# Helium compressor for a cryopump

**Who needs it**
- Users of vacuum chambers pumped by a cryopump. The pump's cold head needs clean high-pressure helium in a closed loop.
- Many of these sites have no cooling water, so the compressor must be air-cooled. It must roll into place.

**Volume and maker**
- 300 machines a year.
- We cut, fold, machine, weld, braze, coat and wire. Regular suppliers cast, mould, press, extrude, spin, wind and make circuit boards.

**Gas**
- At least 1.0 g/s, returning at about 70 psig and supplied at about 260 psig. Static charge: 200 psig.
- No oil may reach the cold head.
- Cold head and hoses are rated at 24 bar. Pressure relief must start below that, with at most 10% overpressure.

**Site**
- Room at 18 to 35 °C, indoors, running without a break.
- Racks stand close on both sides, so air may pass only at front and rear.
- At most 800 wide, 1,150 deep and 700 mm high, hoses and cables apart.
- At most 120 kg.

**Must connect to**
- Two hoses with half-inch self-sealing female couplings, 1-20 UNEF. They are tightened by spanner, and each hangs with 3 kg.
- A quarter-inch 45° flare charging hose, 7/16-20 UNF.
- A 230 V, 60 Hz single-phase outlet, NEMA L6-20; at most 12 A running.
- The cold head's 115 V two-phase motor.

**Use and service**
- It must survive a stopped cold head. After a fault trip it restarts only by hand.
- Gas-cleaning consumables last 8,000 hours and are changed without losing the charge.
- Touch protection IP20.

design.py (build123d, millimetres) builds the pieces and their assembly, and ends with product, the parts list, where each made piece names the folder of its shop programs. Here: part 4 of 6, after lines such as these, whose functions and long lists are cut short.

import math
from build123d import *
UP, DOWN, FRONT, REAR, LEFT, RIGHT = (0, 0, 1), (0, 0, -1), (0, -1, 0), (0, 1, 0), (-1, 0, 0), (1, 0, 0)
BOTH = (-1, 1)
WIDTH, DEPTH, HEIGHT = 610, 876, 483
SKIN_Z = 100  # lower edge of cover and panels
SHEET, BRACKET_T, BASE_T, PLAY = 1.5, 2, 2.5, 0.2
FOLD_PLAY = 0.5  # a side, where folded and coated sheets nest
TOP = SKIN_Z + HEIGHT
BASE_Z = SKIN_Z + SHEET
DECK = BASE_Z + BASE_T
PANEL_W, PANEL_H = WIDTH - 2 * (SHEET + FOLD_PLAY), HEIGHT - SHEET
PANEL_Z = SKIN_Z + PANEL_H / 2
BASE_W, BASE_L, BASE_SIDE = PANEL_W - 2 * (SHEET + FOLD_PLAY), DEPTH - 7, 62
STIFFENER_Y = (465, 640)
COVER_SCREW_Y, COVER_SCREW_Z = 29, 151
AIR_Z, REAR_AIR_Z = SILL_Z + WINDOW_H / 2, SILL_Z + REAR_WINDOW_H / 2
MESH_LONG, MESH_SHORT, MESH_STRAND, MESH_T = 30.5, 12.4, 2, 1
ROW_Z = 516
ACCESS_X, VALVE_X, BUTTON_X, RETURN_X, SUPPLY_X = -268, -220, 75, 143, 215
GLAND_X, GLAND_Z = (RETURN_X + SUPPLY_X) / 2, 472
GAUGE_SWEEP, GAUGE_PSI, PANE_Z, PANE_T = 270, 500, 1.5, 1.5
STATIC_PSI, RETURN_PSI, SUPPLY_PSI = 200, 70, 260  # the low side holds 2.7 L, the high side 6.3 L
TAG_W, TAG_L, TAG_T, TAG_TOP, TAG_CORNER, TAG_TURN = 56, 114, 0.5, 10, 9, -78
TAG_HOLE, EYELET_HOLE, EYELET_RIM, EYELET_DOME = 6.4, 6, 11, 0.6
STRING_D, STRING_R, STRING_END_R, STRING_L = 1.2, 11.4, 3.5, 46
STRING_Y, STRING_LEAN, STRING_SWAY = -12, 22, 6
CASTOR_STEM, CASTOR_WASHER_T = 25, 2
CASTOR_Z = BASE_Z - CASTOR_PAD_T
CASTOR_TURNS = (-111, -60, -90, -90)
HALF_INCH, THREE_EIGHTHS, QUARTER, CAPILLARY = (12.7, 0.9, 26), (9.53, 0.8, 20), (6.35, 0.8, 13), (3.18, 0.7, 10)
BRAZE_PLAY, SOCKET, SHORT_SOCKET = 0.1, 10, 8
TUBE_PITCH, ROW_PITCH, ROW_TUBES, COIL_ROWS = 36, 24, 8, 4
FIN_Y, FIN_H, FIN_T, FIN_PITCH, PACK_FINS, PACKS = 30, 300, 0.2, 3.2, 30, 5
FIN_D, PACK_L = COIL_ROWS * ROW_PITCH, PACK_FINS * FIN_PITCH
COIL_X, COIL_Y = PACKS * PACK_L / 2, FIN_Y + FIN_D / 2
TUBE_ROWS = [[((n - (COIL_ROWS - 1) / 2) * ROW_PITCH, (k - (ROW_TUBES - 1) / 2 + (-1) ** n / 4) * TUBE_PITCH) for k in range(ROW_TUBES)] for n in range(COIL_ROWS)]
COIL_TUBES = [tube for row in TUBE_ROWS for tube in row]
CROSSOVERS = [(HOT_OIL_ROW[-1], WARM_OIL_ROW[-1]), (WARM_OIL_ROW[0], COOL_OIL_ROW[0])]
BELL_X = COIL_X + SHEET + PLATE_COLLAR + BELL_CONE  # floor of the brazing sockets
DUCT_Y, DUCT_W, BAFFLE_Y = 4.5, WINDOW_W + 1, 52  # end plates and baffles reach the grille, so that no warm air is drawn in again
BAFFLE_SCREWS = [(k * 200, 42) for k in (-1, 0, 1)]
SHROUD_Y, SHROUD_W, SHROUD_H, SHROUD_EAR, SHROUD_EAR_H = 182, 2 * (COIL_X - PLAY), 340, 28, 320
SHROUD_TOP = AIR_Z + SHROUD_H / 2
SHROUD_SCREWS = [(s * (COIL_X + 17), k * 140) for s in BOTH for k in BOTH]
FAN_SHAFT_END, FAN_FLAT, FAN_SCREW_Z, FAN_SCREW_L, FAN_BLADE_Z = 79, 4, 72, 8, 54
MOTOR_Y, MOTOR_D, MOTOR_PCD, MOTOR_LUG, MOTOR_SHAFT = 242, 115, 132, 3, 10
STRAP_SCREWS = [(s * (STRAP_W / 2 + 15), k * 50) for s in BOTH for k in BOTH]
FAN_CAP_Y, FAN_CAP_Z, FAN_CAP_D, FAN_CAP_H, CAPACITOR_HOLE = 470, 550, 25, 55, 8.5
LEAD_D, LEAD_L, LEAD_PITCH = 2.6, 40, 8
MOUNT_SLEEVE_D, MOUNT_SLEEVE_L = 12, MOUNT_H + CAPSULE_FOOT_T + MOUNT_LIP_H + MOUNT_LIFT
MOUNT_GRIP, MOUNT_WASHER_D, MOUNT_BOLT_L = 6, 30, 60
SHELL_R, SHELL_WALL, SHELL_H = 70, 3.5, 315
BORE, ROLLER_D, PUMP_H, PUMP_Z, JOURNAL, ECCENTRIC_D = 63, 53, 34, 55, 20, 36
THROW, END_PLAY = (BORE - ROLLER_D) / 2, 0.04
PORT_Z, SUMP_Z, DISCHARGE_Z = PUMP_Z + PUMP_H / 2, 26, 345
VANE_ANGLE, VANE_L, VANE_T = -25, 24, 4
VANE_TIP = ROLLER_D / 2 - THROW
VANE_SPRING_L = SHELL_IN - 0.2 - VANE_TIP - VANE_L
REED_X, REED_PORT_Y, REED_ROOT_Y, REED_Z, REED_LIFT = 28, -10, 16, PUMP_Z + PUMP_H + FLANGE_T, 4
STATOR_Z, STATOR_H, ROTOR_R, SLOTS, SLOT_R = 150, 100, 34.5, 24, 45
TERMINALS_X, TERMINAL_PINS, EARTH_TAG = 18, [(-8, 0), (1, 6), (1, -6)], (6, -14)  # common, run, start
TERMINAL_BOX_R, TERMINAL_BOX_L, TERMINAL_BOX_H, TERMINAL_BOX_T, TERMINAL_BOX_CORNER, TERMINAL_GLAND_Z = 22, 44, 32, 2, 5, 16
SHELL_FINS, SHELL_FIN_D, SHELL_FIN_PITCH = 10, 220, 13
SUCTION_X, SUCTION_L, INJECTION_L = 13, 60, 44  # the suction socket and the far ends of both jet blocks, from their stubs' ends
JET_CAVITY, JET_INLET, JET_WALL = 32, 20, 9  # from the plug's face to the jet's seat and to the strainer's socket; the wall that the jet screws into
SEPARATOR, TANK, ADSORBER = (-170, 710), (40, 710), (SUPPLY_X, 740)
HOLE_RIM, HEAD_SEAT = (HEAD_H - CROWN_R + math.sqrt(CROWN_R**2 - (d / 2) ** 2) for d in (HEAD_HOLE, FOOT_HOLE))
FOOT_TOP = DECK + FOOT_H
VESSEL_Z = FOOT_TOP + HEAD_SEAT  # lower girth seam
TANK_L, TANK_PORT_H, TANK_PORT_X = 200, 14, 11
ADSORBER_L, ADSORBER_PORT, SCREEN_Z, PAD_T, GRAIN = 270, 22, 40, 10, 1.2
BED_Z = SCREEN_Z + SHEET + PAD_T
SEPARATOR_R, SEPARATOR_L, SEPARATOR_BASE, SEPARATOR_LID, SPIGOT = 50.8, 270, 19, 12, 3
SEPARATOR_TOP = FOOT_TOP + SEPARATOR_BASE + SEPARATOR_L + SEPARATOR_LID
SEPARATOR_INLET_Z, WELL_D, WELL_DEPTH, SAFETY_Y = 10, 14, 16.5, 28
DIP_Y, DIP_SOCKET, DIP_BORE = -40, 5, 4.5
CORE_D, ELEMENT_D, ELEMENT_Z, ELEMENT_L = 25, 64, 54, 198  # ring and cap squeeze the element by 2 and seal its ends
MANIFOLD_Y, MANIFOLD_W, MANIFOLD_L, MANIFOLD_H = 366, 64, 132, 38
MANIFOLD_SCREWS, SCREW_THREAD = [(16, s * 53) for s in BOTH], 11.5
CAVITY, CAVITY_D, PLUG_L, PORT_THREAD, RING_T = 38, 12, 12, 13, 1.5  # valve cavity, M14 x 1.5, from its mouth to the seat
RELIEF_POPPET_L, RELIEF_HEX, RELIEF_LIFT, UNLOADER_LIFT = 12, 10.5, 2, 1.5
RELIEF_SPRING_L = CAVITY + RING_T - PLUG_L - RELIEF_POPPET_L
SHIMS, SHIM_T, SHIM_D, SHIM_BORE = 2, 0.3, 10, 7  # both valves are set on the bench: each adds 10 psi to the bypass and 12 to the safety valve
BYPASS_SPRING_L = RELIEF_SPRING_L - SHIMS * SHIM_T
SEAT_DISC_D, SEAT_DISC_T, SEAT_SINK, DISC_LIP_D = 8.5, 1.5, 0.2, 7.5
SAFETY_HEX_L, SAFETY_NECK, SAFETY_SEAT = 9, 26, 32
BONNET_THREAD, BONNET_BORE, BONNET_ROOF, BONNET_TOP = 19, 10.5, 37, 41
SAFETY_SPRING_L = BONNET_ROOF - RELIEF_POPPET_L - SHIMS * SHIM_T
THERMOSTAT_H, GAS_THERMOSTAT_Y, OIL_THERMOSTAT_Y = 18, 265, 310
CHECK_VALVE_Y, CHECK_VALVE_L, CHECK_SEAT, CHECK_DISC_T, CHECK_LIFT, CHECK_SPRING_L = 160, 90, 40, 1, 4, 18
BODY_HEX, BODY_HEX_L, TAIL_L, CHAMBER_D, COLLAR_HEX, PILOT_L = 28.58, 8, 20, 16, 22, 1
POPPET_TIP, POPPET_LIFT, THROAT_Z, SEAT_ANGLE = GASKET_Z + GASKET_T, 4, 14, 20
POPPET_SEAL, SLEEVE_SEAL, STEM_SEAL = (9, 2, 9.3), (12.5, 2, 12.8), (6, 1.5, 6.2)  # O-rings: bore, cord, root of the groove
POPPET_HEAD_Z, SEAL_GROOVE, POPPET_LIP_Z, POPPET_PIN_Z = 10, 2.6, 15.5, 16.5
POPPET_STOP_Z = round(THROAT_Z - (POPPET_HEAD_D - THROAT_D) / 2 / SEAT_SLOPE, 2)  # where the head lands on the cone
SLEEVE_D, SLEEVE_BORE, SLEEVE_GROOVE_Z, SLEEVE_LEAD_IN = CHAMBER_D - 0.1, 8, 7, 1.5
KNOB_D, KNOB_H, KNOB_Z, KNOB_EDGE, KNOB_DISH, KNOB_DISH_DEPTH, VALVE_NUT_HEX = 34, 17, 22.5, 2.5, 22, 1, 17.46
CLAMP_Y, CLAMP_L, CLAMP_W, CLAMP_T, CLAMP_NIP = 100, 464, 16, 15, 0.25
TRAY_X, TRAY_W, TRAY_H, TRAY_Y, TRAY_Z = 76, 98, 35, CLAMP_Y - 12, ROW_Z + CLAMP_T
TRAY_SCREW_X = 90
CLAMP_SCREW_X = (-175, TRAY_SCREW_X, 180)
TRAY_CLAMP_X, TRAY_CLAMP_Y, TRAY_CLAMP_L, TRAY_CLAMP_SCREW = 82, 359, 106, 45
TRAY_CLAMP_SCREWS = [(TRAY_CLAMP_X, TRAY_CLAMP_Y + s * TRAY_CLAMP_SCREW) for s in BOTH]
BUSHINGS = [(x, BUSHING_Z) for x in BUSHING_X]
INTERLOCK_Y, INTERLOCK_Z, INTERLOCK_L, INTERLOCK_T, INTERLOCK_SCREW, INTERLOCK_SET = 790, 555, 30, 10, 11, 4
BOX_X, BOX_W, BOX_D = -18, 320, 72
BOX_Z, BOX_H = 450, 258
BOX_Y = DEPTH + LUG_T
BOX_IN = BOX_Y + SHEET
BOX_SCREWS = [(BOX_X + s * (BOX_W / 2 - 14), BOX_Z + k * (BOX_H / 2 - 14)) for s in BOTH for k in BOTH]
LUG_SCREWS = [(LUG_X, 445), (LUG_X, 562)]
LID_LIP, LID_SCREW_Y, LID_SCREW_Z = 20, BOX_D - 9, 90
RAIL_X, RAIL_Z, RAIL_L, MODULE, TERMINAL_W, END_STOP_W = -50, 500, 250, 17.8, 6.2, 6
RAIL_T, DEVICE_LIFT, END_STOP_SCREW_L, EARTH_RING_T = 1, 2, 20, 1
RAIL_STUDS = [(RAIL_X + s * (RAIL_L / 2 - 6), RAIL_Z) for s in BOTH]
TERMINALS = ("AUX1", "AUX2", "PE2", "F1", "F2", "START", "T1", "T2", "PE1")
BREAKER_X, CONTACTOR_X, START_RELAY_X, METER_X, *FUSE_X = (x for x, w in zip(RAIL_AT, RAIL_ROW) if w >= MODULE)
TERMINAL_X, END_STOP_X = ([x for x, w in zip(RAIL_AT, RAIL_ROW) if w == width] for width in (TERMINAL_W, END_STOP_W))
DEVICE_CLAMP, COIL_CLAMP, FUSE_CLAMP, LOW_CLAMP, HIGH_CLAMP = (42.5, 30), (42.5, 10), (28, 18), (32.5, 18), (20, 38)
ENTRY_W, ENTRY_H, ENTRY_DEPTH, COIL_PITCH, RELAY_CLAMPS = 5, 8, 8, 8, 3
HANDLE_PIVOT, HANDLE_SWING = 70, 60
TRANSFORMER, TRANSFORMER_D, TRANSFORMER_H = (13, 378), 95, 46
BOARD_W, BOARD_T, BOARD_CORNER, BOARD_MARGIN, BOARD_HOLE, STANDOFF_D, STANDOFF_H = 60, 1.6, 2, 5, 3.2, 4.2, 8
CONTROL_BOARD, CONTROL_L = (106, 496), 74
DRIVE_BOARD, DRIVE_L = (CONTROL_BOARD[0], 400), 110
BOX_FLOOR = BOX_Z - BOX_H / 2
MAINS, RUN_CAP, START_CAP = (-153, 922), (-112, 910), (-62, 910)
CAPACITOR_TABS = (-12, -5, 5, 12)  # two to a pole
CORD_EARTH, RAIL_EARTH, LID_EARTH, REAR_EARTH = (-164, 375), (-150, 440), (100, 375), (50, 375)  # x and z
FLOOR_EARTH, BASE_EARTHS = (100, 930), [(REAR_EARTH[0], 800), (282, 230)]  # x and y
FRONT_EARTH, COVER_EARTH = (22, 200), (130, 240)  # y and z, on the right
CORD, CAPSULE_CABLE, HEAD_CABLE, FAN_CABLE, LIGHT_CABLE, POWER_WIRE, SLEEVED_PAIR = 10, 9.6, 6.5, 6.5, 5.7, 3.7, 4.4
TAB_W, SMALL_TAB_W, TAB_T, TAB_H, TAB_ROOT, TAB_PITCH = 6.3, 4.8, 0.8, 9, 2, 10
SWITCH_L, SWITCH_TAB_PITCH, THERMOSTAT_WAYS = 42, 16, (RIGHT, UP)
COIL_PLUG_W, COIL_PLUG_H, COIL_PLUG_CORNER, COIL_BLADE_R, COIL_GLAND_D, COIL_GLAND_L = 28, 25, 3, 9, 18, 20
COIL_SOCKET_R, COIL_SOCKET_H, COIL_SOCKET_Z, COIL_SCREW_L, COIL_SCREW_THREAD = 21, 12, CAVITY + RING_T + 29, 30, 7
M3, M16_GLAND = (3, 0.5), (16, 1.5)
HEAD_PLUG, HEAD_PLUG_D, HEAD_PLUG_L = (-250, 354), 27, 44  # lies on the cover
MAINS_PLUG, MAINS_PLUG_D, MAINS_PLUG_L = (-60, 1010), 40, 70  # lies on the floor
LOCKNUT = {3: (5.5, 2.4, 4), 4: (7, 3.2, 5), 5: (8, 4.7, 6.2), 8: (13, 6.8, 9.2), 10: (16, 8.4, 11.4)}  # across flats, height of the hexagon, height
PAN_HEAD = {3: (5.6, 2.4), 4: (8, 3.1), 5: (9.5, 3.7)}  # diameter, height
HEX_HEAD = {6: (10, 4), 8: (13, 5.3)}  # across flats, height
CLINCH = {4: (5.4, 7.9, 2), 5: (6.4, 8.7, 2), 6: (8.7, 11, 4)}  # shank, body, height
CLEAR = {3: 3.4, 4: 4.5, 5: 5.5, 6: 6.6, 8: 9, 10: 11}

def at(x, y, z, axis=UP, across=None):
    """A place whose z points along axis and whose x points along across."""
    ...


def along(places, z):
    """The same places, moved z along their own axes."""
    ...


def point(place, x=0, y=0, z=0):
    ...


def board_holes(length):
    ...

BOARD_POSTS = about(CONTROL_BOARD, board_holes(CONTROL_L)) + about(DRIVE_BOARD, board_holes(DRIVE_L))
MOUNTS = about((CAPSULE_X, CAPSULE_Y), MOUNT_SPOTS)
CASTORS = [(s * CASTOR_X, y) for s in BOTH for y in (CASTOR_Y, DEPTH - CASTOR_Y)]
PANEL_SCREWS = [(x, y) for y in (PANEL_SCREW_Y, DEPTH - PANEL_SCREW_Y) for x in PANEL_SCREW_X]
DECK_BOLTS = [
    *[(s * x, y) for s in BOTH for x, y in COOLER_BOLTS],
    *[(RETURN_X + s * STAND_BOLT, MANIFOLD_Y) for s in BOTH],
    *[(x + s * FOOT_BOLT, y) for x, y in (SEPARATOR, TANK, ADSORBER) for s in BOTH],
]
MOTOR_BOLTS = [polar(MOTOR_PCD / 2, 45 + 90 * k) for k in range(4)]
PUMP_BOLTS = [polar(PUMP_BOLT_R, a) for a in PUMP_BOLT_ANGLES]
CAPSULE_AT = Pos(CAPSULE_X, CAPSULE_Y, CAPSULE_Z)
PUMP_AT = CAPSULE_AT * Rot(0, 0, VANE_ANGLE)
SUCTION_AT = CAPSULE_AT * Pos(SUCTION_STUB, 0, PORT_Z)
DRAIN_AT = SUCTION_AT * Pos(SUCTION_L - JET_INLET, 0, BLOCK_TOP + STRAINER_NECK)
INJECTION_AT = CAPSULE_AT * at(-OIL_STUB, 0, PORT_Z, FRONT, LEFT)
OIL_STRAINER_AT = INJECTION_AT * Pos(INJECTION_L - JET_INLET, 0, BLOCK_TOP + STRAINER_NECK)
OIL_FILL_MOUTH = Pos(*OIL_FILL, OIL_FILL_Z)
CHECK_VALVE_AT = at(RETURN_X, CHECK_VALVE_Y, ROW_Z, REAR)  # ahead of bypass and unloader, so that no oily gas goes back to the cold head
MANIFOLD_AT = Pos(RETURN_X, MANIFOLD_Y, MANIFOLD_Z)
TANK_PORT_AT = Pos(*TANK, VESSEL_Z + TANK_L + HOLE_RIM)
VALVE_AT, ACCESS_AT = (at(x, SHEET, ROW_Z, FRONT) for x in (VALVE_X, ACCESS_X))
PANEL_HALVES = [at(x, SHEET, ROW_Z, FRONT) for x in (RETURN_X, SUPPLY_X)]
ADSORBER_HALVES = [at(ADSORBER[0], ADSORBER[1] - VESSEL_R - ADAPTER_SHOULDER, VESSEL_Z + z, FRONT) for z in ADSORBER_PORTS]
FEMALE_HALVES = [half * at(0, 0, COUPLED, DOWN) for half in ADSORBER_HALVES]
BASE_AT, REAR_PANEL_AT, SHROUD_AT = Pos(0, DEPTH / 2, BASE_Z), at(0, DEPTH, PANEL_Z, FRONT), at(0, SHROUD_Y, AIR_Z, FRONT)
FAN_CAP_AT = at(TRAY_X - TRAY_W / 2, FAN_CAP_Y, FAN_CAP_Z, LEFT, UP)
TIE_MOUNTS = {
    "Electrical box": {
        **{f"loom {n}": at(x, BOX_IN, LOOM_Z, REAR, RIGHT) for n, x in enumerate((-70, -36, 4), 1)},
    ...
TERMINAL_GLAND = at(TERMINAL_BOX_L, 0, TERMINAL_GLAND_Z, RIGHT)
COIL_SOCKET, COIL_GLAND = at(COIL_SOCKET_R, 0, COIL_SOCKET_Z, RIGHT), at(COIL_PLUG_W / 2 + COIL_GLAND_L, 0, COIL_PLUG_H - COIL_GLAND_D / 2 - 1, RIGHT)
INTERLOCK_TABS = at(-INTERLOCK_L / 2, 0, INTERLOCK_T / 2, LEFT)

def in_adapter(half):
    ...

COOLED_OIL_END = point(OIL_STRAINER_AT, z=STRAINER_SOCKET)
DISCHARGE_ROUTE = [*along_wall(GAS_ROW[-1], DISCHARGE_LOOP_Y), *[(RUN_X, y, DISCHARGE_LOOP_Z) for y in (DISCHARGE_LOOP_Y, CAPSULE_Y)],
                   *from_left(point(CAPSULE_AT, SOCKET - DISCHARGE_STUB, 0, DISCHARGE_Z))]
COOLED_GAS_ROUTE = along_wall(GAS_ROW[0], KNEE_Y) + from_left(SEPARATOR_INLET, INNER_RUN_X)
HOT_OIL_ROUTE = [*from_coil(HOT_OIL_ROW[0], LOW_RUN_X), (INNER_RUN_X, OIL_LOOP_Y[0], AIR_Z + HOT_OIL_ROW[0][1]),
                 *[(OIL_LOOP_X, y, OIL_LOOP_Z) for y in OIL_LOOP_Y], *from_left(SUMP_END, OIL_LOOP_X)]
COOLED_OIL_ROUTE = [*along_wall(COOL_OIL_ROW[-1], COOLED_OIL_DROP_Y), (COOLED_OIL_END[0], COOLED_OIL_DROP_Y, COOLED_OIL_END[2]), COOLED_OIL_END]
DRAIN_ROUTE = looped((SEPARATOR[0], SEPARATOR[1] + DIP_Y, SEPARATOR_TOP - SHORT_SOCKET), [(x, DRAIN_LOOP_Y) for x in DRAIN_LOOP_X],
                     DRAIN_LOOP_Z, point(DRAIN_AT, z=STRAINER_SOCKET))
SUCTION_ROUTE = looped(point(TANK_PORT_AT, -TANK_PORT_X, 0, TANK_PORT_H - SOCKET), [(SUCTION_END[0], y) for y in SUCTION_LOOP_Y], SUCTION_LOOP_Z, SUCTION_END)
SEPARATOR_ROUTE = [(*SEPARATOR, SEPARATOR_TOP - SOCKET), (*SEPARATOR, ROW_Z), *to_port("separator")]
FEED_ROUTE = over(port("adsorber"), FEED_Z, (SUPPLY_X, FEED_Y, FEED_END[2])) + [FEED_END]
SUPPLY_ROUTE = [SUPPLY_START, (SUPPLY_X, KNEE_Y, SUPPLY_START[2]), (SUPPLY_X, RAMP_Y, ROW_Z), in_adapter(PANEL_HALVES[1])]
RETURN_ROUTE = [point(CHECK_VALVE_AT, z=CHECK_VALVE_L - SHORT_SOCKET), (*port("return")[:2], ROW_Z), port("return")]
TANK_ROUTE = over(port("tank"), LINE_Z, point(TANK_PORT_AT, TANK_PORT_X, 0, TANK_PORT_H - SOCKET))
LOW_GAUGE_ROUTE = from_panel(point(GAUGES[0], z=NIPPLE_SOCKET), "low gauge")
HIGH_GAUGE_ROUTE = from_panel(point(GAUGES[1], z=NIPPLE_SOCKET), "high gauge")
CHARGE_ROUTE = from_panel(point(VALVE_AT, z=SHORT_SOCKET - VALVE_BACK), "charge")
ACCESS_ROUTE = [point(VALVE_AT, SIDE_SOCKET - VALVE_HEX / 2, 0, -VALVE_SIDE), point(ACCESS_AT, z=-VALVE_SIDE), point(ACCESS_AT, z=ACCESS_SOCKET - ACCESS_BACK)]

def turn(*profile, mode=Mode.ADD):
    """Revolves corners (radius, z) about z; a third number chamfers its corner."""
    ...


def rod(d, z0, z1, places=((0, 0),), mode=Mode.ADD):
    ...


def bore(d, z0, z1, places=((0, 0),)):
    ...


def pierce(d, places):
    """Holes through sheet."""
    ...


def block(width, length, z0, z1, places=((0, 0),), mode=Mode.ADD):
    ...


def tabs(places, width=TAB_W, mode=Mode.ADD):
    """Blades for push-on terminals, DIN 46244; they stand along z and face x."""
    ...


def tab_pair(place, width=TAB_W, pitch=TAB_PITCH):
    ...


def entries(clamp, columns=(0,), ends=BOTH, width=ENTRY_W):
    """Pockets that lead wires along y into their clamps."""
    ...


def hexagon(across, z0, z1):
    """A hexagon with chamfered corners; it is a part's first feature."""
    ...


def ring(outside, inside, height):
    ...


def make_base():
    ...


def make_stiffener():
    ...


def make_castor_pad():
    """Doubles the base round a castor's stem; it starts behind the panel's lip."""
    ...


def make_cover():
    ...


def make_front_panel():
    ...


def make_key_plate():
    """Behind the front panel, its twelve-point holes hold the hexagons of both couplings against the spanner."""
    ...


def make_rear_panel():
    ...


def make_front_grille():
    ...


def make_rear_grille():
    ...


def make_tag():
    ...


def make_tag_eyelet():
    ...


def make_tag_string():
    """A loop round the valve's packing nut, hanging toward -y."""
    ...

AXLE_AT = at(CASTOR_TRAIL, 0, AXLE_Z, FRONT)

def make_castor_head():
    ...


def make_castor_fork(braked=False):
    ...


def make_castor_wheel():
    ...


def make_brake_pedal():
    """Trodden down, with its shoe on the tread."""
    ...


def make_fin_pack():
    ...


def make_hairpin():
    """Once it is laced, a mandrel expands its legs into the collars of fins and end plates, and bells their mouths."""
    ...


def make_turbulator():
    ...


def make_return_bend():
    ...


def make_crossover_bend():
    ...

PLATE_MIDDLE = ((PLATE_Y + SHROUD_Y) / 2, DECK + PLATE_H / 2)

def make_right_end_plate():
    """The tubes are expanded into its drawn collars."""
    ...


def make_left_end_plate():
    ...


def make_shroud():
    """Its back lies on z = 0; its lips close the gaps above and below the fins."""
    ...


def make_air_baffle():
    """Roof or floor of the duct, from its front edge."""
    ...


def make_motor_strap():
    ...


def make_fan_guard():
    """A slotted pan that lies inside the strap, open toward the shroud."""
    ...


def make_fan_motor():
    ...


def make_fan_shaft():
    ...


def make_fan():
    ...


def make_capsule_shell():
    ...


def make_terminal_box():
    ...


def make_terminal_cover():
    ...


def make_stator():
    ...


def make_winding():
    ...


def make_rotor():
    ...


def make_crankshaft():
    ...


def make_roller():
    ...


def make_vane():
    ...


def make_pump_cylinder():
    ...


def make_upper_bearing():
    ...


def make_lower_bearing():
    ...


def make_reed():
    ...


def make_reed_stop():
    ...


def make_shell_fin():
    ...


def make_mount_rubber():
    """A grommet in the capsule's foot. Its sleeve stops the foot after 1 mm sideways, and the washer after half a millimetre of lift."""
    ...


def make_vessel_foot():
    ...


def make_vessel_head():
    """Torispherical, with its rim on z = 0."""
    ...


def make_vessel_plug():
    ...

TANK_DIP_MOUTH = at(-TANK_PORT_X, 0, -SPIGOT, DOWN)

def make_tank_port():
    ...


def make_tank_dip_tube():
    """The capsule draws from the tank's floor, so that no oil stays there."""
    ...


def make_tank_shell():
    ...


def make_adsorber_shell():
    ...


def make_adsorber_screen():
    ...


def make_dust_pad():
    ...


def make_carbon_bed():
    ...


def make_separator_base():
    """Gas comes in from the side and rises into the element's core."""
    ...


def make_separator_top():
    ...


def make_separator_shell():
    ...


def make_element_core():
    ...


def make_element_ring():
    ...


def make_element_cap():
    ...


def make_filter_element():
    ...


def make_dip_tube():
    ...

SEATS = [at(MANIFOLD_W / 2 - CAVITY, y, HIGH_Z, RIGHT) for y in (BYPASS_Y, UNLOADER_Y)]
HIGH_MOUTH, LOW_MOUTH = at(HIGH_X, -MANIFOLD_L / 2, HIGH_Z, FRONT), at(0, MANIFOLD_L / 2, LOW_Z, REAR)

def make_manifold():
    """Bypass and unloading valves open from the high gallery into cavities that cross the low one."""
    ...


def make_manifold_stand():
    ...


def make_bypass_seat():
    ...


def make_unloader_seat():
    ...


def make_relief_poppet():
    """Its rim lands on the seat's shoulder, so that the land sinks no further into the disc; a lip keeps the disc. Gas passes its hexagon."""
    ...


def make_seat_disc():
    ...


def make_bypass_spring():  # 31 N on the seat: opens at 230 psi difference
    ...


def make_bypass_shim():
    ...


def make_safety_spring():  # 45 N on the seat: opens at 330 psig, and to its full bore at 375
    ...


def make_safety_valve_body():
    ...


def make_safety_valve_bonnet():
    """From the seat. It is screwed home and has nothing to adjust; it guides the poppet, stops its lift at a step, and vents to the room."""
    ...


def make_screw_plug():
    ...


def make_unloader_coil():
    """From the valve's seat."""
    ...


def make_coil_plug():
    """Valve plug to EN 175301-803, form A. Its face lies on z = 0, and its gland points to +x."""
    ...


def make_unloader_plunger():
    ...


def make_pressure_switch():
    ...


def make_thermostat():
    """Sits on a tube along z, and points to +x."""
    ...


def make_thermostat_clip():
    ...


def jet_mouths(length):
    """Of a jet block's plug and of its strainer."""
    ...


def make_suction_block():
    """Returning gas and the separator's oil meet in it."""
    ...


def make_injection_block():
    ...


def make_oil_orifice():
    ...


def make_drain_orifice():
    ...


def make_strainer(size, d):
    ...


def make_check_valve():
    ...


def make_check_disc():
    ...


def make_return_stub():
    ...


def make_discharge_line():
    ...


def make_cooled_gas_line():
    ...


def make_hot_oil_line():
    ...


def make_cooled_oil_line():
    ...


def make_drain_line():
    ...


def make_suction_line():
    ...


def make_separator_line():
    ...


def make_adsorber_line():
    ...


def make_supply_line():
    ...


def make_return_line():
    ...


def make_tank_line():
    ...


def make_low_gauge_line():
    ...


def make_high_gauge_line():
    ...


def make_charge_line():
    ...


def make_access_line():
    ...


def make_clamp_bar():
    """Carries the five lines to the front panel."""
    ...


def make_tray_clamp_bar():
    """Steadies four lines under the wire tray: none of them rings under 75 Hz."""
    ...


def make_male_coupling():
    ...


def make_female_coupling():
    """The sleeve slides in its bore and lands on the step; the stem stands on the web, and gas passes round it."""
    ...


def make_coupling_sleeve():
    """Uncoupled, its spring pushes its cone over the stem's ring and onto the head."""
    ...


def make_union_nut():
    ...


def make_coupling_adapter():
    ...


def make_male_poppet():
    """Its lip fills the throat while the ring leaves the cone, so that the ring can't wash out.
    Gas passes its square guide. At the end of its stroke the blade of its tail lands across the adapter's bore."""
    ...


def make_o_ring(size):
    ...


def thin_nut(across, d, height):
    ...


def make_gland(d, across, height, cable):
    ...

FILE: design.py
def make_interlock_switch():
    """Lies against z = 0, its plunger pressed in by the cover."""
    with BuildPart() as switch:
        block(INTERLOCK_L, 20, 0, INTERLOCK_T)
        tab_pair(INTERLOCK_TABS, SMALL_TAB_W)
        rod(6, 0, TOP - SHEET - INTERLOCK_Z, [at(0, 0, INTERLOCK_T / 2, REAR)])
        bore(3.1, 0, INTERLOCK_T, [(s * INTERLOCK_SCREW, 0) for s in BOTH])
    return switch.part


def make_device_rail():
    """Top-hat rail 35 x 7.5, EN 60715."""
    half = [(13.5, 0), (13.5, 6.5), (17.5, 6.5), (17.5, 7.5), (12.5, 7.5), (12.5, RAIL_T)]
    with BuildPart() as rail:
        with BuildSketch(Plane.YZ):
            Polygon(*half, *[(-y, z) for y, z in reversed(half)], align=None)
        extrude(amount=RAIL_L / 2, both=True)
        pierce(CLEAR[4], [(x - RAIL_X, 0) for x, _ in RAIL_STUDS])
    return rail.part


def make_rail_device(width, poles=2, clamp=DEVICE_CLAMP, nose=45, shoulder=49.5, depth=73.5, handle=False, window=None):
    """A housing to DIN 43880 that clips on the top-hat rail."""
    height, entry = 2 * clamp[0], clamp[1]
    with BuildPart() as device:
        block(width, height, 0, shoulder)
        block(width, nose, 0, depth)
        block(width, 32, 0, 5.5, mode=Mode.SUBTRACT)
        block(width, 35.2, 4.3, 5.5, mode=Mode.SUBTRACT)
        if poles:
            pitch = width / poles
            entries(clamp, [(k - (poles - 1) / 2) * pitch for k in range(poles)], width=max(pitch / 2, ENTRY_W))
            bore(min(0.6 * pitch, 7), entry + 7, depth, GridLocations(pitch, height - 22, poles, 2).locations)  # wells of the clamp screws
        if handle:
            bore(14.2, -14.1, 14.1, [at(0, 0, HANDLE_PIVOT, RIGHT)])
        if window:
            block(*window, depth - 1, depth, mode=Mode.SUBTRACT)
    return device.part


def make_contactor():
    body = make_rail_device(2 * MODULE)
    with BuildPart() as contactor:
        add(body)
        entries(COIL_CLAMP, [s * COIL_PITCH / 2 for s in BOTH], ends=[1])  # spring clamps A1 and A2
    return contactor.part


def make_rail_terminal():
    """Four clamps on one bar, one wire to each."""
    depth = 47.5
    body = make_rail_device(TERMINAL_W, 0, LOW_CLAMP, 2 * HIGH_CLAMP[0], 30, depth)
    with BuildPart() as terminal:
        add(body)
        for reach, level in (LOW_CLAMP, HIGH_CLAMP):
            entries((reach, level))
            bore(0.6 * TERMINAL_W, level + 6, depth, [(0, s * (reach - 10)) for s in BOTH])  # wells of the clamp screws
    return terminal.part


def make_end_stop():
    body = make_rail_device(END_STOP_W, 0, (22, 0), 30, 24, 34)
    with BuildPart() as stop:
        add(body)
        bore(3, 0, 34)
    return stop.part


def make_breaker_handle():
    with BuildPart() as handle:
        rod(14, -14, 14, [at(0, 0, 0, RIGHT)])
        block(28, 4, 0, 16)
    return handle.part


def make_transformer():
    with BuildPart() as transformer:
        rod(TRANSFORMER_D, 0, TRANSFORMER_H)
        fillet(transformer.edges().filter_by(GeomType.CIRCLE), 10)
        bore(CLEAR[5], 0, TRANSFORMER_H)
    return transformer.part


def make_capacitor(d, height, tags=True):
    resin = height - 2
    with BuildPart() as capacitor:
        rod(d, 0, height)
        fillet(capacitor.edges().filter_by(GeomType.CIRCLE), 1)
        bore(d - 4, resin, height)
        shank(8, 10)
        if tags:
            tabs([(x, 0, height) for x in CAPACITOR_TABS])
        else:
            rod(LEAD_D, resin, height + LEAD_L, [(0, s * LEAD_PITCH / 2) for s in BOTH])
    return capacitor.part


def make_earth_ring():
    with BuildPart() as terminal:
        rod(10, 0, EARTH_RING_T)
        block(4, 12, 0, EARTH_RING_T, [(0, -6)])
        rod(4.8, 10, 18, [at(0, 0, 2.5, FRONT)])
        bore(2.4, 10, 18, [at(0, 0, 2.5, FRONT)])
        bore(5.3, 0, EARTH_RING_T)
    return terminal.part


def bare_board(length):
    with BuildPart() as board:
        with BuildSketch():
            RectangleRounded(BOARD_W, length, BOARD_CORNER)
        extrude(amount=BOARD_T)
        pierce(BOARD_HOLE, board_holes(length))
    return board.part


def make_control_board():
    return bare_board(CONTROL_L)


def make_drive_board():
    return bare_board(DRIVE_L)


# Standard fasteners


def shank(d, length):
    turn((0, -length), (0.38 * d, -length), (d / 2, 0.12 * d - length), (d / 2, 0), (0, 0))


def key_socket(across, z0, z1):
    with BuildSketch(Plane.XY.offset(z0)) as socket:
        RegularPolygon(across / 2, 6, major_radius=False)
    extrude(socket.sketch, z1 - z0, mode=Mode.SUBTRACT)


def make_hex_bolt(length, d=6):
    across, high = HEX_HEAD[d]
    with BuildPart() as bolt:
        hexagon(across, 0, high)
        shank(d, length)
    return bolt.part


def make_pan_screw(d, length):
    head, high = PAN_HEAD[d]
    with BuildPart() as screw:
        rod(head, 0, high)
        fillet(screw.edges().sort_by(Axis.Z)[-1], 0.55 * high)
        block(0.9 * d, 0.2 * d, 0.4 * high, high, [Rot(0, 0, 0), Rot(0, 0, 90)], Mode.SUBTRACT)
        shank(d, length)
    return screw.part


def make_button_screw():
    with BuildPart() as screw:
        with BuildSketch(Plane.XZ):
            with BuildLine():
                Polyline((2.4, 3.3), (0, 3.3), (0, 0), (5.25, 0), (5.25, 0.5))
                RadiusArc((2.4, 3.3), (5.25, 0.5), 5.6)
            make_face()
        revolve(axis=Axis.Z)
        key_socket(4, 1, 3.3)
        shank(6, 12)
    return screw.part


def make_cap_screw(length):
    with BuildPart() as screw:
        rod(8.5, 0, 5)
        key_socket(4, 2.25, 5)
        shank(5, length)
    return screw.part


def make_set_screw(d, length):
    with BuildPart() as screw:
        shank(d, length)
        key_socket(d / 2, -d / 2, 0)
    return screw.part


def make_locknut(d):
    across, high, top = LOCKNUT[d]
    with BuildPart() as nut:
        hexagon(across, 0, high)
        turn((0, high), (0.47 * across, high), (0.4 * across, top), (0, top))
        bore(d, 0, top)
    return nut.part


def make_clinch_nut(d):
    neck, body, high = CLINCH[d]
    with BuildPart() as nut:
        turn((d / 2, -0.9), (neck / 2, -0.9), (neck / 2, 0), (body / 2, 0), (body / 2, high), (d / 2, high))
    return nut.part


if __name__ == "__main__":

    def each(places, piece):
        return [place * piece for place in places]

    # Cabinet and castors
    cover_screws = [at(s * WIDTH / 2, y, COVER_SCREW_Z, (s, 0, 0)) for s in BOTH for y in (COVER_SCREW_Y, DEPTH - COVER_SCREW_Y)]
    castors = [Pos(x, y, CASTOR_Z) * Rot(0, 0, angle) for (x, y), angle in zip(CASTORS, CASTOR_TURNS)]
    castor_tops = [Pos(x, y, DECK) for x, y in CASTORS]
    string_at = Pos(VALVE_X, STRING_Y, ROW_Z) * Rot(90 - STRING_LEAN, 0, STRING_SWAY)
    tag_at = Pos(point(string_at, y=-STRING_L)) * Rot(90, TAG_TURN, 0) * Pos(0, (STRING_D - EYELET_HOLE) / 2, -TAG_T / 2)

    # Cooler and fan
    hairpins = [at(-BELL_X - SHORT_SOCKET, COIL_Y + y, AIR_Z + z, RIGHT) for y, z in COIL_TUBES[::2]]
    tapes = [at(-COIL_X, COIL_Y + y, AIR_Z + z, RIGHT) for y, z in COIL_TUBES[ROW_TUBES:]]
    return_bends = [at(-BELL_X, COIL_Y + y, AIR_Z + z, LEFT, FRONT) for row in TUBE_ROWS for y, z in row[1:-1:2]]
    crossovers = [at(-BELL_X, COIL_Y + y0, AIR_Z + z0, LEFT, (0, z0 - z1, y1 - y0)) for (y0, z0), (y1, z1) in CROSSOVERS]
    shroud_screws = [at(x, SHROUD_Y + SHEET, AIR_Z + z, REAR) for x, z in SHROUD_SCREWS]
    strap_screws = [at(x, SHROUD_Y + SHEET + BRACKET_T, AIR_Z + z, REAR) for x, z in STRAP_SCREWS]
    motor_at = at(0, MOTOR_Y, AIR_Z, FRONT)
    motor_screws = [motor_at * at(x, y, -MOTOR_LUG, DOWN) for x, y in MOTOR_BOLTS]
    clamp_posts = [Pos(x, CLAMP_Y, SHROUD_TOP) for x in CLAMP_SCREW_X]
    tray_clamp_screws = [at(*spot, ROW_Z - CLAMP_T, DOWN) for spot in TRAY_CLAMP_SCREWS]
    baffles = [Pos(0, DUCT_Y, z) for z in (SHROUD_TOP - SHROUD_H - SHEET, SHROUD_TOP)]
    baffle_screws = [at(x, y, AIR_Z + s * (SHROUD_H / 2 + SHEET), (0, 0, s)) for s in BOTH for x, y in BAFFLE_SCREWS]

    def behind(places, grip):
        """Where the nut sits, on the far side of what a screw grips."""
        return [place * at(0, 0, -grip, DOWN) for place in places]

    # Capsule and vessels
    mounts = [Pos(x, y, DECK) for x, y in MOUNTS]
    vane_back = PUMP_AT * at(VANE_TIP + VANE_L, 0, PORT_Z, RIGHT)
    terminal_at = CAPSULE_AT * Pos(TERMINALS_X, 0, SHELL_H)
    capsule_gland_at = terminal_at * TERMINAL_GLAND
    separator_at = Pos(*SEPARATOR, FOOT_TOP)
    adsorber_at = Pos(*ADSORBER, VESSEL_Z)
    heads = [place for spot, length in ((TANK, TANK_L), (ADSORBER, ADSORBER_L)) for place in (at(*spot, VESSEL_Z, DOWN), at(*spot, VESSEL_Z + length))]

    # Valves and couplings
    safety_at = Pos(SEPARATOR[0], SEPARATOR[1] + SAFETY_Y, SEPARATOR_TOP + RING_T)
    bypass_seat, unloader_seat = (MANIFOLD_AT * seat for seat in SEATS)
    safety_seat = safety_at * Pos(0, 0, SAFETY_SEAT)
    relief_seats = [bypass_seat, safety_seat]
    bypass_back, safety_back = bypass_seat * Pos(0, 0, RELIEF_POPPET_L + RELIEF_SPRING_L), safety_seat * Pos(0, 0, BONNET_ROOF)
    drain_face, injection_face = SUCTION_AT * jet_mouths(SUCTION_L)[0], INJECTION_AT * jet_mouths(INJECTION_L)[0]
    plug_faces = [bypass_seat * Pos(0, 0, CAVITY), MANIFOLD_AT * HIGH_MOUTH, drain_face, injection_face, CAPSULE_AT * OIL_FILL_MOUTH]
    switch_at = MANIFOLD_AT * LOW_MOUTH * Pos(0, 0, RING_T)
    ring_faces = [*plug_faces, *along([unloader_seat], CAVITY), *along([switch_at, safety_at], -RING_T)]
    males = PANEL_HALVES + ADSORBER_HALVES
    halves = males + FEMALE_HALVES
    poppets = PANEL_HALVES + along(ADSORBER_HALVES, -POPPET_LIFT)
    check_back = CHECK_VALVE_AT * Pos(0, 0, CHECK_SEAT + CHECK_DISC_T)
    thermostats = [at(x, y, z, REAR, way) for (x, _, z), y, way in zip((DISCHARGE_ROUTE[1], COOLED_OIL_END), (GAS_THERMOSTAT_Y, OIL_THERMOSTAT_Y), THERMOSTAT_WAYS)]
    coil_plug_at = unloader_seat * COIL_SOCKET
    knob_at = VALVE_AT * Pos(0, 0, KNOB_Z)

    def dial_angle(psi):
        return GAUGE_SWEEP * (psi - STATIC_PSI) / GAUGE_PSI

    # Electrics
    def on_box(x, z, lift=0):
        return at(x, BOX_IN + lift, z, REAR, LEFT)

    def on_rail(x):
        return on_box(x, RAIL_Z, DEVICE_LIFT)

    button_at, gland_at = at(BUTTON_X, 0, ROW_Z, FRONT), at(GLAND_X, 0, GLAND_Z, FRONT)
    head_plug_at = at(*HEAD_PLUG, TOP + HEAD_PLUG_D / 2, RIGHT)
    mains_plug_at = at(*MAINS_PLUG, MAINS_PLUG_D / 2, RIGHT)
    box_screws = [on_box(*spot) for spot in BOX_SCREWS + LUG_SCREWS]
    lid_screws = [at(BOX_X + s * (BOX_W / 2 + FOLD_PLAY + SHEET), BOX_Y + LID_SCREW_Y, BOX_Z + k * LID_SCREW_Z, (s, 0, 0)) for s in BOTH for k in BOTH]
    rail_studs = [on_box(*spot) for spot in RAIL_STUDS]
    earths = {  # sheet, its thickness, the stud's foot and way, the ways of its ring terminals
        "cord": ("Electrical box", SHEET, point(on_box(*CORD_EARTH)), REAR, (UP,)),
        "rail": ("Electrical box", SHEET, point(on_box(*RAIL_EARTH)), REAR, (RIGHT,)),
        "box": ("Electrical box", SHEET, (*FLOOR_EARTH, BOX_FLOOR + SHEET), UP, (LEFT,)),
        "lid": ("Box lid", SHEET, point(on_box(*LID_EARTH, BOX_D)), FRONT, (LEFT,)),
        "rear panel": ("Rear panel", SHEET, (REAR_EARTH[0], DEPTH - SHEET, REAR_EARTH[1]), FRONT, (UP, DOWN)),
        "base rear": ("Base", BASE_T, (*BASE_EARTHS[0], DECK), UP, (REAR,)),
        "base side": ("Base", BASE_T, (*BASE_EARTHS[1], DECK), UP, (FRONT, REAR)),
        "front panel": ("Front panel", SHEET, (PANEL_W / 2 - SHEET, *FRONT_EARTH), LEFT, (REAR,)),
        "cover": ("Cover", SHEET, (WIDTH / 2 - SHEET, *COVER_EARTH), LEFT, (REAR,)),
    }
    earth_rings = {(stud, k): at(*foot, way, tuple(Vector(way).cross(Vector(tail)))) * Pos(0, 0, k * EARTH_RING_T)
                   for stud, (*_, foot, way, tails) in earths.items() for k, tail in enumerate(tails)}
    tie_mounts = {name: place for places in TIE_MOUNTS.values() for name, place in places.items()}
    control_at, drive_at = (on_box(*spot, STANDOFF_H - SHEET) for spot in (CONTROL_BOARD, DRIVE_BOARD))
    board_posts = [on_box(*spot, -SHEET) for spot in BOARD_POSTS]
    rail_ends = [on_rail(x) for x in END_STOP_X]
    terminals = {name: on_rail(x) for name, x in zip(TERMINALS, TERMINAL_X)}
    handle_at = on_rail(BREAKER_X) * Pos(0, 0, HANDLE_PIVOT)
    capacitors = [Pos(*spot, BOX_FLOOR + SHEET) for spot in (RUN_CAP, START_CAP)]
    mains_at = at(*MAINS, BOX_FLOOR, DOWN)
    bushings = [on_box(*spot) for spot in BUSHINGS]
    interlock_at = at(TRAY_X + TRAY_W / 2, INTERLOCK_Y, INTERLOCK_Z, RIGHT)
    interlock_screws = [interlock_at * Pos(s * INTERLOCK_SCREW, 0, INTERLOCK_T) for s in BOTH]

    clinch_5, clinch_6, bolt_6, screw_5 = make_clinch_nut(5), make_clinch_nut(6), make_hex_bolt(12), make_pan_screw(5, 10)
    nut_3, nut_4, nut_5, rail_terminal = make_locknut(3), make_locknut(4), make_locknut(5), make_rail_terminal()

    assembly = Compound(children=[
        BASE_AT * make_base(),  # Base-1
        *each([at(0, y, BASE_Z, DOWN, REAR) for y in STIFFENER_Y], make_stiffener()),  # Stiffener
        *each([at(x, y, CASTOR_Z, UP, RIGHT if y < DEPTH / 2 else LEFT) for x, y in CASTORS], make_castor_pad()),  # Castor pad
        at(0, 0, PANEL_Z, REAR) * make_front_panel(),  # Front panel-1
        at(GLAND_X, SHEET, ROW_Z, REAR) * make_key_plate(),  # Key plate-1
        REAR_PANEL_AT * make_rear_panel(),  # Rear panel-1
        at(0, SHEET + MESH_T, AIR_Z, FRONT) * make_front_grille(),  # Front grille-1
        at(0, DEPTH - SHEET, REAR_AIR_Z, FRONT) * make_rear_grille(),  # Rear grille-1
        Pos(0, DEPTH / 2, SKIN_Z) * make_cover(),  # Cover-1
        *each(cover_screws, make_button_screw()),  # Cover screw
        *each(behind(cover_screws, (WIDTH - BASE_W) / 2 + BASE_T), clinch_6),  # Cover nut
        *each([at(x, y, SKIN_Z, DOWN) for x, y in PANEL_SCREWS], make_button_screw()),  # Panel screw
        *each([Pos(x, y, DECK) for x, y in PANEL_SCREWS], clinch_6),  # Panel nut
        *each([at(x, y, BASE_Z, DOWN) for x, y in DECK_BOLTS], clinch_6),  # Deck nut
        *each([Pos(x, y, DECK + (SHEET if y < SHROUD_Y else BRACKET_T)) for x, y in DECK_BOLTS], bolt_6),  # Deck bolt
        *each(castors, make_castor_head()),  # Castor head
        *each(castors[:2], make_castor_fork()),  # Castor fork
        *each(castors[2:], make_castor_fork(braked=True)),  # Brake castor fork
        *each([c * AXLE_AT for c in castors], make_castor_wheel()),  # Castor wheel
        *each(castors[2:], make_brake_pedal()),  # Brake pedal
        *each(castor_tops, ring(20, 10.5, CASTOR_WASHER_T)),  # Castor washer
        *each(along(castor_tops, CASTOR_WASHER_T), make_locknut(10)),  # Castor nut
        tag_at * make_tag(),  # Tag-1
        tag_at * make_tag_eyelet(),  # Tag eyelet-1
        string_at * make_tag_string(),  # Tag string-1

        *each([at(k * PACK_L - COIL_X, COIL_Y, AIR_Z, RIGHT) for k in range(PACKS)], make_fin_pack()),  # Fin pack
        *each(hairpins, make_hairpin()),  # Hairpin
        *each(tapes, make_turbulator()),  # Turbulator
        *each(return_bends, make_return_bend()),  # Return bend
        *each(crossovers, make_crossover_bend()),  # Crossover bend
        at(-COIL_X, *PLATE_MIDDLE, RIGHT) * make_left_end_plate(),  # Left end plate-1
        at(COIL_X, *PLATE_MIDDLE, RIGHT) * make_right_end_plate(),  # Right end plate-1
        SHROUD_AT * make_shroud(),  # Shroud-1
        *each(shroud_screws, screw_5),  # Shroud screw
        *each(behind(shroud_screws, 2 * SHEET), clinch_5),  # Shroud nut
        *each(baffles, make_air_baffle()),  # Air baffle
        *each(baffle_screws, screw_5),  # Baffle screw
        *each(behind(baffle_screws, 2 * SHEET), clinch_5),  # Baffle nut
        at(0, SHROUD_Y + SHEET, AIR_Z, REAR) * make_motor_strap(),  # Motor strap-1
        motor_at * Pos(0, 0, BRACKET_T) * make_fan_guard(),  # Fan guard-1
        *each(strap_screws, screw_5),  # Strap screw
        *each(behind(strap_screws, SHEET + BRACKET_T), clinch_5),  # Strap nut
        motor_at * make_fan_motor(),  # Fan motor-1
        motor_at * make_fan_shaft(),  # Fan shaft-1
        motor_at * make_fan(),  # Fan blade-1
        motor_at * at(FAN_FLAT + FAN_SCREW_L, 0, FAN_SCREW_Z, RIGHT) * make_set_screw(6, FAN_SCREW_L),  # Fan set screw-1
        *each(motor_screws, make_cap_screw(16)),  # Motor screw
        *each(behind(motor_screws, MOTOR_LUG + BRACKET_T + SHEET), nut_5),  # Motor nut
        FAN_CAP_AT * make_capacitor(FAN_CAP_D, FAN_CAP_H, tags=False),  # Fan capacitor-1

        CAPSULE_AT * make_capsule_shell(),  # Capsule shell-1
        terminal_at * make_terminal_box(),  # Terminal box-1
        terminal_at * make_terminal_cover(),  # Terminal cover-1
        capsule_gland_at * make_gland(M16_GLAND[0], 20, 21, CAPSULE_CABLE),  # Capsule gland-1
        *each(behind([capsule_gland_at], TERMINAL_BOX_T), thin_nut(19, M16_GLAND[0], 3)),  # Capsule gland nut
        CAPSULE_AT * make_stator(),  # Stator-1
        CAPSULE_AT * make_winding(),  # Winding-1
        PUMP_AT * make_rotor(),  # Rotor-1
        PUMP_AT * make_crankshaft(),  # Crankshaft-1
        PUMP_AT * Pos(-THROW, 0, PUMP_Z + END_PLAY / 2) * make_roller(),  # Roller-1
        PUMP_AT * Pos(VANE_TIP, 0, PUMP_Z + END_PLAY / 2) * make_vane(),  # Vane-1
        vane_back * ring(10, 8.4, VANE_SPRING_L),  # Vane spring-1
        PUMP_AT * make_pump_cylinder(),  # Pump cylinder-1
        PUMP_AT * make_upper_bearing(),  # Upper bearing-1
        PUMP_AT * make_lower_bearing(),  # Lower bearing-1
        *each([PUMP_AT * Pos(x, y, REED_Z) for x, y in PUMP_BOLTS], make_hex_bolt(55)),  # Pump bolt
        PUMP_AT * make_reed(),  # Reed-1
        PUMP_AT * make_reed_stop(),  # Reed stop-1
        *each([CAPSULE_AT * Pos(0, 0, STATOR_Z + k * SHELL_FIN_PITCH) for k in range(SHELL_FINS)], make_shell_fin()),  # Shell fin
        *each(mounts, make_mount_rubber()),  # Mount rubber
        *each(mounts, ring(MOUNT_SLEEVE_D, 8.4, MOUNT_SLEEVE_L)),  # Mount sleeve
        *each(behind(mounts, BASE_T), make_hex_bolt(MOUNT_BOLT_L, 8)),  # Mount bolt
        *each(along(mounts, MOUNT_SLEEVE_L), ring(MOUNT_WASHER_D, 8.4, SHEET)),  # Mount washer
        *each(along(mounts, MOUNT_SLEEVE_L + SHEET), make_locknut(8)),  # Mount nut

        *each([Pos(*spot, DECK) for spot in (SEPARATOR, TANK, ADSORBER)], make_vessel_foot()),  # Vessel foot
        separator_at * Pos(0, 0, SEPARATOR_BASE) * make_separator_base(),  # Separator base-1
        separator_at * Pos(0, 0, SEPARATOR_BASE) * make_separator_shell(),  # Separator shell-1
        separator_at * Pos(0, 0, SEPARATOR_BASE + SEPARATOR_L) * make_separator_top(),  # Separator top-1
        separator_at * Pos(0, 0, SEPARATOR_BASE) * make_element_core(),  # Element core-1
        separator_at * Pos(0, 0, ELEMENT_Z - BRACKET_T) * make_element_ring(),  # Element ring-1
        separator_at * Pos(0, 0, ELEMENT_Z) * make_filter_element(),  # Filter element-1
        separator_at * Pos(0, 0, ELEMENT_Z + ELEMENT_L) * make_element_cap(),  # Element cap-1
        separator_at * Pos(0, DIP_Y, SEPARATOR_BASE + DIP_SOCKET) * make_dip_tube(),  # Dip tube-1
        Pos(*TANK, VESSEL_Z) * make_tank_shell(),  # Tank shell-1
        adsorber_at * make_adsorber_shell(),  # Adsorber shell-1
        *each(heads, make_vessel_head()),  # Vessel head
        *each(along([heads[0], *heads[2:]], HOLE_RIM), make_vessel_plug()),  # Vessel plug
        TANK_PORT_AT * make_tank_port(),  # Tank port-1
        TANK_PORT_AT * TANK_DIP_MOUTH * Pos(0, 0, -DIP_SOCKET) * make_tank_dip_tube(),  # Tank dip tube-1
        *each([adsorber_at * Pos(0, 0, z) for z in (SCREEN_Z, ADSORBER_L - SCREEN_Z - SHEET)], make_adsorber_screen()),  # Adsorber screen
        *each([adsorber_at * Pos(0, 0, z) for z in (BED_Z - PAD_T, ADSORBER_L - BED_Z)], make_dust_pad()),  # Dust filter pad
        adsorber_at * Pos(0, 0, BED_Z) * make_carbon_bed(),  # Carbon filter bed-1

        Pos(RETURN_X, MANIFOLD_Y, DECK) * make_manifold_stand(),  # Manifold stand-1
        MANIFOLD_AT * make_manifold(),  # Manifold-1
        *each([MANIFOLD_AT * at(x, y, -BRACKET_T, DOWN) for x, y in MANIFOLD_SCREWS], make_cap_screw(12)),  # Manifold screw
        bypass_seat * make_bypass_seat(),  # Bypass seat-1
        unloader_seat * make_unloader_seat(),  # Unloader seat-1
        safety_at * make_safety_valve_body(),  # Safety valve body-1
        safety_seat * Rot(0, 0, 90) * make_safety_valve_bonnet(),  # Safety valve bonnet-1
        *each(relief_seats, make_relief_poppet()),  # Relief poppet
        *each(along(relief_seats, -SEAT_SINK), make_seat_disc()),  # Seat disc
        *each([seat * Pos(0, 0, RELIEF_POPPET_L + k * SHIM_T) for seat in relief_seats for k in range(SHIMS)], make_bypass_shim()),  # Bypass shim
        bypass_back * Pos(0, 0, -BYPASS_SPRING_L) * make_bypass_spring(),  # Bypass spring-1
        safety_back * Pos(0, 0, -SAFETY_SPRING_L) * make_safety_spring(),  # Safety spring-1
        *each(along(plug_faces, RING_T), make_screw_plug()),  # Screw plug
        *each(ring_faces, ring(18, 14.2, RING_T)),  # Sealing ring
        unloader_seat * make_unloader_coil(),  # Unloader coil-1
        unloader_seat * make_unloader_plunger(),  # Unloader plunger-1
        coil_plug_at * make_coil_plug(),  # Coil plug-1
        coil_plug_at * Pos(0, 0, COIL_PLUG_H) * make_pan_screw(3, COIL_SCREW_L),  # Coil plug screw-1
        switch_at * make_pressure_switch(),  # Pressure switch-1
        *each(thermostats, make_thermostat()),  # Thermostat
        *each(thermostats, make_thermostat_clip()),  # Thermostat clip

        SUCTION_AT * make_suction_block(),  # Suction block-1
        INJECTION_AT * make_injection_block(),  # Injection block-1
        injection_face * Pos(0, 0, -JET_CAVITY) * make_oil_orifice(),  # Oil orifice-1
        OIL_STRAINER_AT * make_strainer(THREE_EIGHTHS, 25),  # Oil strainer-1
        drain_face * Pos(0, 0, -JET_CAVITY) * make_drain_orifice(),  # Drain orifice-1
        DRAIN_AT * make_strainer(QUARTER, 19),  # Drain strainer-1
        at(*in_adapter(PANEL_HALVES[0]), REAR) * make_return_stub(),  # Return stub-1
        CHECK_VALVE_AT * make_check_valve(),  # Check valve-1
        CHECK_VALVE_AT * Pos(0, 0, CHECK_SEAT) * make_check_disc(),  # Check disc-1
        check_back * ring(12, 11, CHECK_SPRING_L),  # Check spring-1
        Pos(DISCHARGE_ROUTE[0]) * make_discharge_line(),  # Discharge line-1
        Pos(COOLED_GAS_ROUTE[0]) * make_cooled_gas_line(),  # Cooled gas line-1
        Pos(HOT_OIL_ROUTE[0]) * make_hot_oil_line(),  # Hot oil line-1
        Pos(COOLED_OIL_ROUTE[0]) * make_cooled_oil_line(),  # Cooled oil line-1
        Pos(DRAIN_ROUTE[0]) * make_drain_line(),  # Drain line-1
        Pos(SUCTION_ROUTE[0]) * make_suction_line(),  # Suction line-1
        Pos(SEPARATOR_ROUTE[0]) * make_separator_line(),  # Separator line-1
        Pos(FEED_ROUTE[0]) * make_adsorber_line(),  # Adsorber line-1
        Pos(SUPPLY_ROUTE[0]) * make_supply_line(),  # Supply line-1
        Pos(RETURN_ROUTE[0]) * make_return_line(),  # Return line-1
        Pos(TANK_ROUTE[0]) * make_tank_line(),  # Tank line-1
        Pos(LOW_GAUGE_ROUTE[0]) * make_low_gauge_line(),  # Low gauge line-1
        Pos(HIGH_GAUGE_ROUTE[0]) * make_high_gauge_line(),  # High gauge line-1
        Pos(CHARGE_ROUTE[0]) * make_charge_line(),  # Charge line-1
        Pos(ACCESS_ROUTE[0]) * make_access_line(),  # Access line-1
        *each([at(0, CLAMP_Y, ROW_Z, way) for way in (UP, DOWN)], make_clamp_bar()),  # Clamp bar
        *each(clamp_posts, ring(10, 5.3, ROW_Z - CLAMP_T - SHROUD_TOP)),  # Clamp spacer
        *each(behind(clamp_posts, SHEET), clinch_5),  # Clamp nut
        *each([Pos(x, CLAMP_Y, TRAY_Z + SHEET * (x == TRAY_SCREW_X)) for x in CLAMP_SCREW_X], make_cap_screw(70)),  # Clamp screw
        *each([at(TRAY_CLAMP_X, TRAY_CLAMP_Y, ROW_Z, way, REAR) for way in (UP, DOWN)], make_tray_clamp_bar()),  # Tray clamp bar
        *each(tray_clamp_screws, make_cap_screw(35)),  # Tray clamp screw
        *each(behind(tray_clamp_screws, 2 * CLAMP_T + SHEET), clinch_5),  # Tray clamp nut

        *each(males, make_male_coupling()),  # Male coupling
        *each(FEMALE_HALVES, make_female_coupling()),  # Female coupling
        *each(FEMALE_HALVES, make_union_nut()),  # Union nut
        *each(halves, make_coupling_adapter()),  # Coupling adapter
        *each(along(halves, -TAIL_L - RING_T), ring(19, 15.2, RING_T)),  # Adapter ring
        *each(poppets, make_male_poppet()),  # Male poppet
        *each(along(poppets, POPPET_STOP_Z + SEAL_GROOVE / 2), make_o_ring(POPPET_SEAL)),  # Poppet seal
        *each(FEMALE_HALVES, make_coupling_sleeve()),  # Coupling sleeve
        *each(along(FEMALE_HALVES, SLEEVE_GROOVE_Z + SEAL_GROOVE / 2), make_o_ring(SLEEVE_SEAL)),  # Sleeve seal
